# 150 mm spring divider for bench metalwork

**Who needs it and why**
- Fitters, apprentices and model engineers scribe circles and step off distances on steel.
- Cheap dividers work loose at the pivot, and their points stop meeting.

**What it must do**
- 150 mm trade size, measured from pivot to point.
- Open from points touching to at least 140 mm.
- Set against a steel rule by finger and thumb. A change of 0.1 mm at the points takes at least 1 mm of finger travel, at a torque of 30 N mm at most.
- Hold its setting when let go, with no separate lock and no free play.
- Stand in a 90° centre-punch mark at every opening.
- Twirl from the top between finger and thumb, under a downward push of up to 30 N.
- Points of 50 HRC or more that can be resharpened.

**Limits**
- Closed, it fits a tool-roll pocket of 215 × 85 × 25 mm.
- 80 g at most.
- Indoor bench use among oil and steel dust. Users wipe their tools with oil.
- It arrives shut after parcel handling.
- Metric threads only.

**Business**
- 20,000 a year.
- Factory cost of about €5, packed.
- The maker is a hand-tool works. The budget covers dedicated tooling for three pieces at most; other pieces use general machines, simple jigs or catalogue stock.
- Assembly is by hand at a bench with small presses.

## Design

## What the points and the pocket demand

An opening of 140 mm on 150 mm legs means that each leg swings about 28° from upright. I take the whole 30 N push on one point as the worst load. The closed width of 85 mm limits how far an adjusting screw may stick out.

## Design decisions

**1. A bow spring outside the pivot opens the legs.**
The alternative is a coil on the adjusting screw. Closed, only 3.6 mm is free between the screw's two studs, yet the coil would have to keep pushing over another 28 mm of travel. An ordinary coil cannot shrink that far. It would also push the legs off an open pivot. A bow squeezes the legs onto the pivot and so takes up its play while they stay seated.

**2. The legs rock on two cones.**
A plain neck between flat heads needs side clearance. With 0.1 mm of it, a leg could tilt between the 9.5 mm heads and move its point more than 1.5 mm out of line. Instead, the roller has two facing 45° cones, and each leg has a 70° vee with bevelled edges. The bow wedges the vee between the cones, and wear is taken up. The heads stand 0.05 mm clear of each face and catch a leg only if it is forced off the cones.

**3. The squeeze acts above the roller's centre.**
The bow's ends turn in round sockets in the legs' outer edges. Shut, a socket's centre is 1.9 mm above the roller's centre; wide open it is 6.2 mm above. The bow's force is estimated at 133 N shut and 44 N open, still to be tested. The growing lever makes up for the fading force. Before friction in the pivot:
- shut: 133 × 1.9 / 150 = 1.7 N at each point
- open: 44 × 6.2 / 150 = 1.8 N

**4. The bow is widest where the bending moment is greatest.**
It is C75S strip, 1.2 mm thick, 15 mm wide at the crown and 5.5 mm at its narrowest. The highest plain bending stress lies about 60° round from the crown, where the strip is 8.7 mm wide: 133 N × 16.7 mm / 2.08 mm³ = 1,070 MPa. Spring steel at 48 HRC yields near 1,400 MPa, so it carries that. Each end is forked 2.9 mm wide over the 2.8 mm leg, so it cannot walk sideways.

**5. One M3 screw, 31 mm below the pivot.**
The screw is fixed in a stud on the left leg and slides through a stud on the right. Both studs swivel, so the screw stays straight. One turn moves the points 0.5 × 150 / 31 = 2.4 mm near shut and 2.7 mm wide open. Two alternatives lose:
- Left- and right-hand threads double the rate. On a 13 mm nut, 0.1 mm would then take less than 0.8 mm of finger travel when wide open, and the screw would no longer be a stock item.
- Studs 50 mm down give finer setting, but a 140 mm opening then needs 46 mm of screw travel and a closed width of 88 mm.

**6. A 13 mm thumb nut pushes through a loose collar.**
At the worst setting, 0.1 mm is 13° of turn, or 1.5 mm at the rim. The collar holds the rim nearly 5 mm clear of the leg's edge when wide open. The thread's 3.4° lead angle is well below the friction angle, so the nut holds by itself.

**7. The ball stops the opening before the legs collide.**
The horns above the pivot slope at 35°. The nut meets the ball when each leg has swung 32.3°, with about 0.3 mm left between the horns.

**8. The legs are flat C45, 8.4 × 2.8 mm, tapering to the point.**
With 30 N on one splayed point, 16.0 N acts across the leg. At the stud hole that gives 16.0 × 119 / 29.4 = 65 MPa, far below C45's yield of about 300 MPa. The tip is bevelled on both faces, which puts both points in one plane.

**9. The handle is thin and knurled.**
It is 4.1 mm in diameter and 17.5 mm long, so a short thumb stroke spins the tool. Its flat-sided tail passes through a slot in the bow's crown and is riveted over a thick washer. Without the washer, the 3.6 mm rivet head would cover the 3.5 mm slot by only 0.05 mm at each end.

## Making 20,000 a year with three tool sets

The three dedicated sets go to the leg, the bow and the handle.

- **Leg (40,000):** blanked from 3 mm strip with a blunt tip; working edges milled in one holding; tip hardened; faces and point ground; oiled. One outline serves both hands, so one die is enough.
- **Bow spring:** pierced and blanked along the grain, curled soft, hardened and tempered. The slot lies on a flat between the bends.
- **Handle:** cold headed from C10C, which forms the flat-sided tail without milling; then the knurl is rolled.
- **Studs:** turned from unleaded mild steel, which bears riveting. Heading one from shoulder-size wire would gather five wire diameters into its head, too much for two plain blows. Both studs share one blank and are cross drilled in a jig; one is tapped.
- **Roller:** turned from 42CrMo4, with both cones cut in one chucking.
- **Collar, nut and ball:** turned from free-cutting steel.
- **Finish:** the fittings are blackened. At about 1 µm, the coat needs no thread allowance.

**Bought:** M3 × 65 mm studding, two M2.5 washers, a 6 × 2.7 × 2.5 mm spacer as crown washer, and a 100 × 2.8 mm cable tie.

## Assembly, with the bow sprung in before the screw

1. Put the handle through the bow and the crown washer; rivet it.
2. Rivet a stud and washer to each leg; check that it swivels.
3. Lay both seats on the roller.
4. Hold the legs wide open, spread the bow with a tool and let its forks into the sockets.
5. Squeeze the legs. Run the screw through the guide stud into the anchor stud with thread lock.
6. Add the collar and nut, then lock the ball on the tip.
7. Run the full travel, check the points, oil, and tie the legs shut.

## Check against the brief

| Target | Verdict |
|---|---|
| 150 mm, pivot to point | Met |
| Opens 0 to 140 mm | Met: 0 to 161 mm |
| 0.1 mm takes 1 mm of finger travel | Met: 1.5 mm at the worst setting |
| 30 N mm torque | Met by calculation: about 12 N mm at 15 N screw pull and 0.15 friction |
| Holds its setting, no free play | Setting: met, as the thread holds itself. Free play: not met under scribing drag or a firm push, which can lift a leg off the cones; at rest, not shown: the screw, 5.1 mm in front of the legs' middle, twists each by 8.3 × 5.1 = 42 N mm shut and 11.6 × 5.1 = 59 N mm wide open, where the bow presses least. The cones' hold must be worked out, then tested |
| Points meet | To be tested on each tool |
| 90° punch mark | Met: the leg leans 32° at most, inside the mark's 45° wall |
| Twirl from the top | Not shown: at 140 mm, with no sideways push on the handle, 1 N of drag takes 140 / 4.1 = 34 N of friction at both finger and thumb. The drag must be measured, and the handle thickened if it slips |
| 30 N push | Leg and screw: met in strength, with 65 of 300 MPa at the stud hole and about 115 of 3,200 N in the screw. Bow: not shown, as about 8% more bending adds to the peak at the crown slot |
| 50 HRC points | To be tested; hardened C45 can reach about 55 HRC. The plain bevels can be reground |
| 215 × 85 × 25 mm pocket | Met: 193 × 74 × 19 mm |
| 80 g | Met: about 67 g, of which the legs are 45 g |
| Metric threads | Met: M3 × 0.5 |
| Steel dust | To be tested in the open vees and thread, wiped with oil |
| Arrives shut | To be tested in a parcel trial |
| Three dedicated tool sets | Met |
| €5 | Not costed; tools, parts, labour and packing must be priced before release. One leg outline, one stud blank and the catalogue parts serve it |

Trade-offs I accept:
- Full travel takes 64 turns, as there is no quick release.
- The finish resists rust only while oiled.

Still open:
- An inward push of about 3 N at a point moves the setting until it is let go. If scribing drag reaches that, the sockets must sit higher.
- Stress peaks locally round the crown slot: 950 MPa across the strip, times a handbook factor of 1.4 to 2, can pass yield. The crown must be widened, and the bow then needs a life test.

Nor do I accept this weakness: sideways drag of a few newtons, or a firm push on splayed points, can lift a leg off the cones until the heads catch it, and by then the point can be 1.5 mm out of line. Before release, the pivot must be changed so that both legs stay seated under the drag of scribing on steel, still to be measured, and under the 30 N push at every opening. The model doesn't include this change yet: it still has the cone pivot described above.

design.py (build123d, millimetres) builds the pieces and their assembly, and ends with product, the parts list, where each made piece names the folder of its shop programs. Its other words: bodies: what moves as one, the first standing still; joins: how the copies of a body hold; joints: a tree, each at 0 in the pose drawn; after: joints that move first; holds_by: the pair that keeps a setting, or hand, or load; loose: taken away before the rest moves; flexible: thin and springy; stops: copies that meet at the end of a range; loops: pins that close a linkage; springs: their two ends; order: each copy with the way it comes from, and how far; show: about six seconds of the product at work; stands: false if it is held, hung or bolted down; set: formed after fitting; bends: pressed aside as the other moves; in_place: wound, tied or threaded where it sits; yearly: how many are made in a year; spec: the ratings, loads, sizes and flows of such a product; tolerances: datums, sizes and fits that matter, by piece.

FILE: design.py
"""Spring bow divider: two legs rock on a roller, a bow spring opens them, a thumb nut on a side screw shuts them."""
from math import asin, atan2, cos, degrees, hypot, pi, radians, sin, sqrt, tan

from build123d import *


# Leg, measured from the fulcrum's centre
LEG_LENGTH, LEG_IN, LEG_OUT = 150, 1, 9.4
LEG_T = 2.8  # 3 mm strip, ground on both faces
HORN_H, HORN_TOP, HORN_ANGLE, HORN_R = 11.2, 1.5, 35, 0.6
TAPER_FROM, TAPER_BLEND = 65, 200
POINT_L, POINT_IN, POINT_OUT = 5, 0.7, 3.1
STUD_X, STUD_DROP = 5.2, 31
STUD_HOLE = 4
# Its seat is a vee with bevelled edges: the bow wedges it on the roller's two cones, without play, and takes up wear
SEAT_D, SEAT_ANGLE, SEAT_TILT, SEAT_ROOT, SEAT_BEVEL = 4, 70, 12, 1.7, 0.9
TOE_IN, TOE_L, TOE_SLOPE = 0.2, 3.5, 1  # carries the vee's lower flank round under the roller
# The bow's end turns in a round socket; its upper lip hooks over the strip, and is still undercut 65 degrees wide open
NOTCH_R, NOTCH_UPPER, NOTCH_LOWER = 0.9, 40, -15  # the socket, and the slopes of its mouth

# Fulcrum roller
ROLLER_D, ROLLER_FLAT, ROLLER_EDGE = 9.5, 2.5, 0.3
ROLLER_RIM, ROLLER_CONE = 0.8, 1.2
NECK_D, NECK_W = 3.6, 1.1  # a relief between the cones, clear of the seats' blanked edge
GROOVE_W = LEG_T + 0.1  # the heads stand clear, and only stop a leg that is forced off the cones
ROLLER_L = GROOVE_W + 2 * (ROLLER_RIM + ROLLER_CONE)

# Bow spring as it sits: from a flat at the crown each half curls round to a short straight end
BOW_R, BOW_T, BOW_RISE, BOW_ANGLE, BOW_END_L = 11.8, 1.2, 12.5, 145, 3.3
BOW_W, BOW_WAIST, BOW_WAIST_AT = 15, 5.5, 120  # widths at the crown, and so many degrees round from it
BOW_FLAT = 3.6
FORK_AT, FORK_W, FORK_R = 1.3, LEG_T + 0.1, 0.3  # the slot in each end that is guided by the leg's faces
# Shut, its ends are spread 6.8 mm and squeeze with 133 N, at 950 MPa across the crown; wide open, 2.1 mm and 44 N remain
BOW_FREE = 15  # degrees that each half curls further when free

# Handle, and the rivet tail that it shares with the studs
HANDLE_D, HANDLE_L, HANDLE_R = 4.1, 17.5, 0.7
DIAMONDS, DIAMOND_ROWS, DIAMOND_STEP, DIAMOND_W, DIAMOND_H = 10, 23, 0.7, 1.2, 0.3  # diamond knurl
CROWN_WASHER_T = 2.5  # a stock M2.5 spacer
TAIL_D, TAIL_FLATS = 2.5, 1.5  # flats key the handle to the bow
CROWN_SLOT_L, CROWN_SLOT_W = 3.5, 1.7  # an ellipse along the strip, which raises the stress least
RIVET_D, RIVET_H = 3.6, 1.7

# Studs
STUD_D, STUD_EDGE, PIP_D, PIP_H = 6.5, 0.8, 1.2, 0.2
STUD_H, SCREW_H = 7, 3.7  # top and cross hole above the leg's face
SHOULDER_D, SHOULDER_L = STUD_HOLE - 0.1, LEG_T + 0.2  # the stud still swivels once riveted
WASHER_BORE, WASHER_D, WASHER_T = 2.7, 6, 0.5  # ISO 7089 M2.5 behind each leg

# Screw (DIN 976 studding, M3 x 0.5), collar, thumb nut and ball
SCREW_D, PITCH, SCREW_L = 3, 0.5, 65
CORE_D = SCREW_D - PITCH
SCREW_GRIP = 6.2  # in the anchor stud
CLEAR_D, CUP_DEPTH = 3.3, 0.8  # clearance holes, and the cone of the nut in the collar's cup
COLLAR_L, COLLAR_TIP_D, COLLAR_D, COLLAR_RING, COLLAR_EDGE = 6.2, 5.2, 6.8, 2, 0.3
NUT_L, NUT_NECK_D, NUT_D, NUT_FLAT_D = 8.2, 5.4, 13, 5
NUT_RIM_AT, NUT_RIM_W, NUT_SLOPE, NUT_COVE, NUT_EDGE = 5.4, 1.8, 0.8, 2.5, 0.4
NUT_GROOVES, NUT_GROOVE_DEPTH = 50, 0.3  # straight knurl, 0.8 pitch
BALL_D, BALL_L = 6.5, 5.9
BALL_GRIP, BALL_TAP, BALL_HOLE = 3.3, 4.1, 4.9  # depths of screw, thread and hole

# Transport band: a cable tie round both legs, packing only
BAND_DROP, BAND_W, BAND_HEAD, BAND_HEAD_L, BAND_HEAD_R = 15, 2.8, 4.4, 4, 1.8
BAND_T, BAND_ROOM, BAND_TAIL = 1, 0.2, 1  # the strap, its room in the head, and the cut tail behind

# Places that follow from the sizes
SEAT_APEX = Vector(SEAT_D / 2 / sin(radians(SEAT_ANGLE / 2)), 0).rotate(Axis.Z, -SEAT_TILT)
CONE_D, CONE_L = SEAT_D + 2 * SEAT_BEVEL + GROOVE_W - LEG_T, (GROOVE_W - NECK_W) / 2
BOW_MID = BOW_R + BOW_T / 2
BOW_TAPER = (BOW_W - BOW_WAIST) / 2 / (BOW_MID * (1 - cos(radians(BOW_WAIST_AT))))
FORK = Vector(BOW_FLAT / 2, BOW_RISE) + Vector(FORK_AT, BOW_MID).rotate(Axis.Z, -BOW_ANGLE)
NOTCH = FORK - Vector(sqrt(NOTCH_R**2 - (BOW_T / 2) ** 2), 0).rotate(Axis.Z, -BOW_ANGLE)
HANDLE_GRIP = BOW_R + BOW_T - sqrt(BOW_R**2 - ((WASHER_D - BOW_FLAT) / 2) ** 2) + CROWN_WASHER_T
CROWN_Z = LEG_LENGTH + BOW_RISE + BOW_R + BOW_T
SCREW_X, SCREW_Y, SCREW_Z = -STUD_X + STUD_D / 2 - SCREW_GRIP + SCREW_L, -LEG_T / 2 - SCREW_H, LEG_LENGTH - STUD_DROP
COLLAR_X = STUD_X + STUD_D / 2
NUT_X = COLLAR_X + COLLAR_L - CUP_DEPTH
BALL_X = SCREW_X - BALL_GRIP

UP, DOWN = (Align.CENTER, Align.CENTER, Align.MIN), (Align.CENTER, Align.CENTER, Align.MAX)
LEG_OUTLINE = [
    (POINT_IN, -LEG_LENGTH), (POINT_OUT, POINT_L - LEG_LENGTH), (LEG_OUT, -TAPER_FROM), (LEG_OUT, HORN_H),
    (LEG_OUT - HORN_TOP, HORN_H), (LEG_IN, HORN_H - (LEG_OUT - HORN_TOP - LEG_IN) / tan(radians(HORN_ANGLE))),
    (TOE_IN, 0), (TOE_IN, -TOE_L), (LEG_IN, -TOE_L - TOE_SLOPE),
]


def make_leg():
    """One shape for both hands; the origin is the fulcrum's centre."""
    with BuildPart() as leg:
        with BuildSketch() as outline:
            Polygon(*LEG_OUTLINE, align=None)
            fillet(outline.vertices().sort_by_distance((LEG_OUT, -TAPER_FROM))[0], TAPER_BLEND)
            fillet(outline.vertices().group_by(Axis.Y)[-1], HORN_R)
            for width, slope in ((2 * NOTCH_R, NOTCH_LOWER), (BOW_T, NOTCH_UPPER)):
                SlotCenterPoint(NOTCH + Vector(2 * NOTCH_R, 0).rotate(Axis.Z, slope), NOTCH, width, mode=Mode.SUBTRACT)
        extrude(amount=LEG_T / 2, both=True)
        with BuildSketch(Plane.XY.offset(LEG_T / 2 - SEAT_BEVEL)) as vee:
            mouth = [SEAT_APEX - Vector(2 * SEAT_D, 0).rotate(Axis.Z, side * SEAT_ANGLE / 2 - SEAT_TILT) for side in (-1, 1)]
            Polygon(SEAT_APEX, *mouth, align=None)
            fillet(vee.vertices(), SEAT_ROOT)
        extrude(amount=-LEG_T, mode=Mode.SUBTRACT)
        bevel = extrude(vee.sketch, SEAT_BEVEL, taper=-45, mode=Mode.SUBTRACT)
        mirror(bevel, Plane.XY, mode=Mode.SUBTRACT)
        with Locations((STUD_X, -STUD_DROP)):
            Hole(STUD_HOLE / 2)
        with BuildSketch(Plane.YZ):  # both faces are bevelled, so that the points meet in one plane
            Polygon((-LEG_LENGTH, 0), (POINT_L - LEG_LENGTH, LEG_T / 2), (-LEG_LENGTH, LEG_T / 2), align=None)
            mirror(about=Plane.XZ)
        extrude(amount=LEG_OUT, mode=Mode.SUBTRACT)
    return leg.part


def make_fulcrum_roller():
    """A spool: the legs rock on the cones at both ends of its neck."""
    wall = GROOVE_W / 2
    with BuildPart() as roller:
        with BuildSketch(Plane.XZ) as half:
            Polygon((0, 0), (NECK_D / 2, 0), (NECK_D / 2, NECK_W / 2), (CONE_D / 2 - CONE_L, NECK_W / 2), (CONE_D / 2, wall),
                    (ROLLER_D / 2, wall), (ROLLER_D / 2, wall + ROLLER_RIM), (ROLLER_FLAT / 2, ROLLER_L / 2),
                    (0, ROLLER_L / 2), align=None)
            fillet(half.vertices().group_by(Axis.X)[-1].sort_by(Axis.Y)[-1], ROLLER_EDGE)
        revolve(axis=Axis.Z)
        mirror(about=Plane.XY)  # the rear head
    return roller.part


def make_bow_spring():
    """An open ring about Y, widest at the crown, where it bends most."""
    with BuildPart() as bow:
        with BuildSketch(Plane.YZ):
            with Locations((0, BOW_MID)):
                Rectangle(BOW_W, BOW_T)
        extrude(amount=BOW_FLAT / 2)
        revolve(bow.faces().sort_by(Axis.X)[-1], Axis((BOW_FLAT / 2, 0, 0), (0, 1, 0)), BOW_ANGLE)
        end = bow.faces().sort_by_distance((FORK.X, 0, FORK.Y - BOW_RISE))[0]
        extrude(end, BOW_END_L)
        with BuildSketch(Plane(end.center(), x_dir=end.normal_at(), z_dir=end.normal_at().cross(Vector(0, 1, 0)))):
            with Locations((FORK_AT, 0)):
                Rectangle(BOW_END_L, FORK_W, align=(Align.MIN, Align.CENTER))
            with Locations((FORK_AT + FORK_R, 0)):  # the corners are relieved for the leg's edges
                SlotCenterToCenter(FORK_W, 2 * FORK_R, rotation=90)
        extrude(amount=BOW_T, both=True, mode=Mode.SUBTRACT)
        waist, across = Vector(0, 0, BOW_MID).rotate(Axis.Y, BOW_WAIST_AT), 2 * BOW_MID
        with BuildSketch(Plane(waist + (BOW_FLAT / 2, 0, 0), x_dir=-waist, z_dir=waist.cross(Vector(0, 1, 0)))):
            edge = [(x, BOW_WAIST / 2 + BOW_TAPER * x) for x in (across, -BOW_T)]
            Polygon(*edge, (-BOW_T, 0), (across, 0), align=None)
            mirror(about=Plane.XZ)
        extrude(amount=across, both=True, mode=Mode.INTERSECT)
        mirror(about=Plane.YZ)
        with BuildSketch():
            Ellipse(CROWN_SLOT_L / 2, CROWN_SLOT_W / 2)
        extrude(amount=across, mode=Mode.SUBTRACT)
    return bow.part


def rivet_tail(grip, riveted, flats=None):
    """A tail down from z = 0 through the grip: with its head, or still straight and of the same volume."""
    head_volume = pi * RIVET_H * (3 * (RIVET_D / 2) ** 2 + RIVET_H**2) / 6
    with BuildPart() as tail:
        with BuildSketch() as section:
            if flats:
                SlotOverall(TAIL_D, flats)
            else:
                Circle(TAIL_D / 2)
        extrude(amount=-grip if riveted else -grip - head_volume / section.sketch.area)
        if riveted:
            with BuildSketch(Plane.XZ):
                with BuildLine():
                    flat = Polyline((0, -grip - RIVET_H), (0, -grip), (RIVET_D / 2, -grip))
                    TangentArc(flat @ 0, flat @ 1, tangent=(1, 0))
                make_face()
            revolve(axis=Axis.Z)
    return tail.part


def make_handle(finished=True):
    """Knurled and riveted, or as it leaves the header; the origin is the shoulder that stands on the bow."""
    with BuildPart() as handle:
        Cylinder(HANDLE_D / 2, HANDLE_L, align=UP)
        fillet(handle.edges().sort_by(Axis.Z)[-1], HANDLE_R)
        add(rivet_tail(HANDLE_GRIP, finished, TAIL_FLATS))
        if finished:
            with BuildSketch(Plane.YZ.offset(HANDLE_D / 2 - DIAMOND_H / 3)):
                RegularPolygon(DIAMOND_W / 2, 4)
            diamond = extrude(amount=DIAMOND_H, taper=40, mode=Mode.PRIVATE)
            rows = [Location((0, 0, row * DIAMOND_STEP), row * 180 / DIAMONDS) for row in range(1, DIAMOND_ROWS + 1)]
            with Locations(rows), PolarLocations(0, DIAMONDS):
                add(diamond)
    return handle.part


def make_crown_washer():
    with BuildPart() as washer:
        Cylinder(WASHER_D / 2, CROWN_WASHER_T, align=UP)
        Hole(WASHER_BORE / 2)
    return washer.part


def stud_body(riveted):
    """The shoulder rivet that both studs are drilled from; the origin lies on the leg's face."""
    with BuildPart() as stud:
        Cylinder(STUD_D / 2, STUD_H, align=UP)
        chamfer(stud.edges().sort_by(Axis.Z)[-1], STUD_EDGE)
        with Locations((0, 0, STUD_H)):
            Cone(PIP_D / 2, PIP_D / 2 - PIP_H, PIP_H, align=UP)
        Cylinder(SHOULDER_D / 2, SHOULDER_L, align=DOWN)
        add(rivet_tail(SHOULDER_L + WASHER_T, riveted))
    return stud.part


def make_anchor_stud(riveted=True):
    with BuildPart() as stud:
        add(stud_body(riveted))
        with Locations(Plane((0, 0, SCREW_H), z_dir=(1, 0, 0))):
            Hole(SCREW_D / 2)  # tapped M3
    return stud.part


def make_guide_stud(riveted=True):
    with BuildPart() as stud:
        add(stud_body(riveted))
        with Locations(Plane((0, 0, SCREW_H), z_dir=(1, 0, 0))):
            Hole(CLEAR_D / 2)
    return stud.part


def make_stud_washer():
    with BuildPart() as washer:
        Cylinder(WASHER_D / 2, WASHER_T, align=UP)
        Hole(WASHER_BORE / 2)
    return washer.part


def make_adjusting_screw():
    """The origin lies at the end that carries the ball."""
    with BuildPart() as screw:
        Cylinder(SCREW_D / 2, SCREW_L, align=DOWN)
        chamfer(screw.edges().sort_by(Axis.Z)[0], 0.7 * PITCH)
    return screw.part


def make_collar():
    """Its tip bears on the guide stud, and its cup takes the nut's nose."""
    ring_from = COLLAR_L - COLLAR_RING
    with BuildPart() as collar:
        with Locations((0, 0, ring_from)):
            Cylinder(COLLAR_D / 2, COLLAR_RING, align=UP)
        chamfer(collar.edges().filter_by(GeomType.CIRCLE), COLLAR_EDGE)
        Cone(COLLAR_TIP_D / 2, COLLAR_D / 2 - COLLAR_EDGE, ring_from, align=UP)
        with Locations((0, 0, COLLAR_L)):
            CounterSinkHole(CLEAR_D / 2, NUT_NECK_D / 2, counter_sink_angle=90)
    return collar.part


def make_thumb_nut():
    """Coned nose, neck, a cove up to the knurled rim, and a low crowned back."""
    neck, rim = NUT_NECK_D / 2, NUT_D / 2
    root = (neck, NUT_RIM_AT - NUT_SLOPE)
    with BuildPart() as nut:
        with BuildSketch(Plane.XZ) as half:
            Polygon((0, 0), (neck - CUP_DEPTH, 0), (neck, CUP_DEPTH), root, (rim, NUT_RIM_AT), (rim, NUT_RIM_AT + NUT_RIM_W),
                    (NUT_FLAT_D / 2, NUT_L), (0, NUT_L), align=None)
            fillet(half.vertices().sort_by_distance(root)[0], NUT_COVE)
            fillet(half.vertices().group_by(Axis.X)[-1], NUT_EDGE)
        revolve(axis=Axis.Z)
        with BuildSketch():
            with PolarLocations(rim, NUT_GROOVES, start_angle=180 / NUT_GROOVES):
                RegularPolygon(NUT_GROOVE_DEPTH, 4)
        extrude(amount=NUT_L, mode=Mode.SUBTRACT)
        Hole(SCREW_D / 2)  # tapped M3
    return nut.part


def make_ball_end():
    with BuildPart() as ball:
        with Locations((0, 0, BALL_L)):
            Sphere(BALL_D / 2, align=DOWN)
        split(bisect_by=Plane.XY)
        Hole(CORE_D / 2, BALL_HOLE)
        Hole(SCREW_D / 2, BALL_TAP)  # tapped M3
    return ball.part


def make_transport_band():
    """The strap runs from its head behind the legs, round them, and back through the head's slot."""
    face, head_x = LEG_T / 2, LEG_OUT + BAND_HEAD_L / 2
    side, slot_x = face + BAND_T / 2, head_x - BAND_T / 2
    with BuildPart() as band:
        with BuildSketch(Plane.XZ.offset(-face - BAND_T)):
            with Locations((head_x, 0)):
                RectangleRounded(BAND_HEAD_L, BAND_HEAD, BAND_HEAD_R)
        extrude(amount=LEG_T)
        with Locations((slot_x, 0)):
            Box(BAND_T + BAND_ROOM, 2 * BAND_HEAD, BAND_W + BAND_ROOM, mode=Mode.SUBTRACT)
        with BuildSketch():
            with BuildLine():
                Line((slot_x - (BAND_T + BAND_ROOM) / 2, side), (-LEG_OUT, side))
                CenterArc((-LEG_OUT, 0), side, 90, 180)
                FilletPolyline((-LEG_OUT, -side), (slot_x, -side), (slot_x, face + BAND_T + BAND_TAIL), radius=1.5 * BAND_T)
            trace(line_width=BAND_T)
        extrude(amount=BAND_W / 2, both=True)
    return band.part


if __name__ == "__main__":
    leg, stud_washer = make_leg(), make_stud_washer()
    TO_FRONT, TO_BACK, TO_RIGHT = (90, 0, 0), (-90, 0, 0), (0, 90, 0)
    assembly = Compound(children=[
        Location((0, 0, LEG_LENGTH), TO_FRONT) * make_fulcrum_roller(),  # Fulcrum roller-1
        Location((0, 0, LEG_LENGTH), (90, 180, 0)) * leg,  # Leg-1
        Location((0, 0, LEG_LENGTH), TO_FRONT) * leg,  # Leg-2
        Location((0, 0, LEG_LENGTH + BOW_RISE)) * make_bow_spring(),  # Bow spring-1
        Location((0, 0, CROWN_Z)) * make_handle(),  # Handle-1
        Location((0, 0, CROWN_Z - HANDLE_GRIP)) * make_crown_washer(),  # Crown washer-1
        Location((-STUD_X, -LEG_T / 2, SCREW_Z), TO_FRONT) * make_anchor_stud(),  # Anchor stud-1
        Location((STUD_X, -LEG_T / 2, SCREW_Z), TO_FRONT) * make_guide_stud(),  # Guide stud-1
        *[Location((x, SHOULDER_L - LEG_T / 2, SCREW_Z), TO_BACK) * stud_washer for x in (-STUD_X, STUD_X)],  # Stud washer
        Location((SCREW_X, SCREW_Y, SCREW_Z), TO_RIGHT) * make_adjusting_screw(),  # Adjusting screw-1
        Location((COLLAR_X, SCREW_Y, SCREW_Z), TO_RIGHT) * make_collar(),  # Collar-1
        Location((NUT_X, SCREW_Y, SCREW_Z), TO_RIGHT) * make_thumb_nut(),  # Thumb nut-1
        Location((BALL_X, SCREW_Y, SCREW_Z), TO_RIGHT) * make_ball_end(),  # Ball end-1
        Location((0, 0, LEG_LENGTH - BAND_DROP)) * make_transport_band(),  # Transport band-1
    ])

# Travel: shut, the points meet; open, the nut meets the ball and the points stand 161 mm apart
SHUT = -degrees(atan2(POINT_IN, LEG_LENGTH))
FEED = [2 * STUD_DROP * radians(SHUT), BALL_X - NUT_X - NUT_L]
SWING = [SHUT, degrees(asin((STUD_X + FEED[1] / 2) / hypot(STUD_X, STUD_DROP)) - atan2(STUD_X, STUD_DROP))]
TURN = [360 * feed / PITCH for feed in FEED]
BAND_OFF = 25
HEADING, FREE_CUTTING, BLACK = "cold-heading steel C10C", "free-cutting steel 11SMnPb30", "blackened steel"
TOUGH = "alloy steel 42CrMo4"  # 30 HRC as sold: the legs bed in on the roller, which stays round
MILD = "mild steel S235"  # bright bar without lead, which bears riveting
PRONG = Vector(BOW_FLAT / 2, 0) + Vector(BOW_END_L - 2 * FORK_R, BOW_MID).rotate(Axis.Z, -BOW_ANGLE)
STUD_LIMITS = {"general": "ISO 2768-mK", "datums": [[(STUD_D + SHOULDER_D) / 4, 0, 0], [SHOULDER_D / 2, 0, -SHOULDER_L / 2]],
               "features": [{"at": [SHOULDER_D / 2, 0, -SHOULDER_L / 2], "size": "js10"},
                            {"at": [(SHOULDER_D + TAIL_D) / 4, 0, -SHOULDER_L], "place": 0.1}]}


def m3(male, start, end):
    return [{"male": male, "d": SCREW_D, "pitch": PITCH, "from": start, "to": end}]


product = {
    "name": "Spring bow divider, 150 mm",
    "yearly": 20000,
    "pieces": {
        "Leg": {"folder": "leg", "material": "steel C45", "finish": "brushed steel"},
        "Fulcrum roller": {"folder": "fulcrum_roller", "material": TOUGH, "finish": BLACK},
        "Bow spring": {"folder": "bow_spring", "material": "spring steel", "finish": BLACK},  # C75S, formed soft
        "Handle": {"folder": "handle", "material": HEADING, "finish": BLACK, "set": True},
        "Crown washer": {"bought": "round steel spacer M2.5, 6 x 2.7 x 2.5", "material": "steel", "finish": BLACK},
        "Anchor stud": {"folder": "anchor_stud", "material": MILD, "finish": BLACK, "set": True,
                        "threads": m3(False, [-STUD_D / 2, 0, SCREW_H], [STUD_D / 2, 0, SCREW_H])},
        "Guide stud": {"folder": "guide_stud", "material": MILD, "finish": BLACK, "set": True},
        "Stud washer": {"bought": "ISO7089 M2.5", "finish": BLACK},
        "Adjusting screw": {"bought": f"ROD M{SCREW_D}x{SCREW_L}", "finish": BLACK},  # class 8.8
        "Collar": {"folder": "collar", "material": FREE_CUTTING, "finish": BLACK},
        "Thumb nut": {"folder": "thumb_nut", "material": FREE_CUTTING, "finish": BLACK,
                      "threads": m3(False, [0, 0, 0], [0, 0, NUT_L])},
        "Ball end": {"folder": "ball_end", "material": FREE_CUTTING, "finish": BLACK,
                     "threads": m3(False, [0, 0, 0], [0, 0, BALL_TAP])},
        "Transport band": {"bought": "cable tie 100 x 2.8", "material": "PA6", "finish": "black plastic", "flexible": True},
    },
    "bodies": {
        # The bow rides on the legs, and lifts the handle 4 mm from the roller as they open
        "head": ["Fulcrum roller-1", "Bow spring-1", "Handle-1", "Crown washer-1"],
        "left leg": ["Leg-1"],
        "right leg": ["Leg-2"],
        "screw": ["Anchor stud-1", "Stud washer-1", "Adjusting screw-1", "Ball end-1"],
        "guide": ["Guide stud-1", "Stud washer-2", "Collar-1"],  # the collar is loose on the screw
        "nut": ["Thumb nut-1"],
        "band": ["Transport band-1"],
    },
    "joins": [
        # The forks spring in behind the lips of the sockets, and rock there
        ["Bow spring-1", "Leg-1", "snap"], ["Bow spring-1", "Leg-2", "snap"],
        ["Handle-1", "Bow spring-1", "stake"], ["Handle-1", "Crown washer-1", "stake"],
        ["Anchor stud-1", "Stud washer-1", "stake"], ["Guide stud-1", "Stud washer-2", "stake"],
        # Each pair is screwed together, and the glue is high-strength thread lock
        ["Adjusting screw-1", "Anchor stud-1", "glue"], ["Ball end-1", "Adjusting screw-1", "glue"],
    ],

    "joints": [
        {"name": "left leg", "type": "hinge", "on": "head", "moves": "left leg",
         "at": [0, 0, LEG_LENGTH], "axis": [0, 1, 0], "range": SWING},
        {"name": "right leg", "type": "hinge", "on": "head", "moves": "right leg",
         "at": [0, 0, LEG_LENGTH], "axis": [0, -1, 0], "range": SWING},
        {"name": "anchor", "type": "hinge", "on": "left leg", "moves": "screw",
         "at": [-STUD_X, 0, SCREW_Z], "axis": [0, -1, 0], "range": SWING},
        {"name": "guide", "type": "slide", "on": "screw", "moves": "guide",
         "at": [STUD_X, SCREW_Y, SCREW_Z], "axis": [1, 0, 0], "range": FEED},
        # The thread locks itself, and the bow's load adds the friction of the collar's cup
        {"name": "nut", "type": "screw", "on": "screw", "moves": "nut", "pitch": PITCH,
         "at": [NUT_X, SCREW_Y, SCREW_Z], "axis": [1, 0, 0], "range": TURN, "after": {"band": BAND_OFF},
         "holds_by": ["Thumb nut-1", "Collar-1"]},
        # The band grips the legs, not the roller; it is snipped beside its head and pulled off before use
        {"name": "band", "type": "slide", "on": "head", "moves": "band", "loose": True,
         "at": [0, 0, LEG_LENGTH - BAND_DROP], "axis": [0, -1, 0], "range": [0, BAND_OFF]},
    ],
    "loops": [
        {"between": ["guide", "right leg"], "at": [STUD_X, 0, SCREW_Z], "axis": [0, 1, 0]},
        # The cup only presses on the nut, and leaves it when a hand squeezes the legs
        {"between": ["guide", "nut"], "at": [NUT_X, SCREW_Y, SCREW_Z], "axis": [1, 0, 0]},
    ],
    "stops": [
        {"joint": "nut", "at": TURN[0], "between": ["Leg-1", "Leg-2"]},
        {"joint": "nut", "at": TURN[1], "between": ["Thumb nut-1", "Ball end-1"]},
    ],
    "bends": [["Transport band-1", "Leg-1"], ["Transport band-1", "Leg-2"]],  # the snipped strap unwraps as it is pulled off
    "springs": [{"copy": "Bow spring-1", "from": ["left leg", [-FORK.X, 0, LEG_LENGTH + FORK.Y]],
                 "to": ["right leg", [FORK.X, 0, LEG_LENGTH + FORK.Y]]}],
    "order": [
        {"group": "bow", "steps": [{"put": ["Bow spring-1"]}, {"put": ["Handle-1"], "from": [0, 0, 1], "travel": 10},
                                   {"put": ["Crown washer-1"], "from": [0, 0, -1], "travel": 10}]},
        {"group": "left", "steps": [{"put": ["Leg-1"]}, {"put": ["Anchor stud-1"], "from": [0, -1, 0], "travel": 10},
                                    {"put": ["Stud washer-1"], "from": [0, 1, 0], "travel": 10}]},
        {"group": "right", "steps": [{"put": ["Leg-2"]}, {"put": ["Guide stud-1"], "from": [0, -1, 0], "travel": 10},
                                     {"put": ["Stud washer-2"], "from": [0, 1, 0], "travel": 10}]},
        {"put": ["Fulcrum roller-1"]},
        {"put": ["@left"], "from": [-1, 0, 0], "travel": 20},
        {"put": ["@right"], "from": [1, 0, 0], "travel": 20},
        {"put": ["@bow"], "from": [0, 0, 1], "travel": 20},  # spread with a tool, while the legs stand wide open
        {"put": ["Adjusting screw-1"], "from": [1, 0, 0], "travel": 20},
        {"put": ["Collar-1"], "from": [1, 0, 0], "travel": 55},
        {"put": ["Thumb nut-1"], "from": [1, 0, 0], "travel": 50},
        {"put": ["Ball end-1"], "from": [1, 0, 0], "travel": 10},
        {"put": ["Transport band-1"], "in_place": "tied"},
    ],
    "show": [
        {"move": {"band": BAND_OFF}, "seconds": 0.7},
        {"move": {"nut": 33 * 360}, "seconds": 2.6},
        {"move": {"nut": 0}, "seconds": 2.2},
        {"move": {"band": 0}, "seconds": 0.7},
    ],
    "stands": False,
    "spec": {
        "size": [None, None, 193],
        "work": [{"drive": "nut", "by": "finger", "out": "right leg", "travel": 30}],
        "loads": [{"on": "Handle-1", "newtons": 30, "way": [0, 0, -1], "at": [0, 0, CROWN_Z + HANDLE_L]},
                  {"joint": "nut", "newton_metres": 0.2}],
    },
    "tolerances": {  # the legs clear the roller's heads and slip into the bow's forks, and the studs swivel freely
        "Leg": {"general": "ISO 2768-mK", "datums": [[STUD_X, 0, -LEG_T / 2], [STUD_X + STUD_HOLE / 2, -STUD_DROP, 0]],
                "features": [{"at": [STUD_X, 0, LEG_T / 2], "place": 0.02, "ra": 0.8},
                             {"at": [STUD_X, -STUD_DROP, 0], "size": "H11"}]},
        "Fulcrum roller": {"general": "ISO 2768-mK", "datums": [[ROLLER_D / 2 - 1, 0, -GROOVE_W / 2], [NECK_D / 2, 0, 0]],
                           "features": [{"at": [ROLLER_D / 2 - 1, 0, GROOVE_W / 2], "place": 0.03}]},
        "Bow spring": {"general": "ISO 2768-mK", "datums": [[PRONG.X, -FORK_W / 2, PRONG.Y]],
                       "features": [{"at": [x, FORK_W / 2, PRONG.Y], "place": 0.05} for x in (-PRONG.X, PRONG.X)]},
        "Anchor stud": STUD_LIMITS,
        "Guide stud": STUD_LIMITS,
    },
}
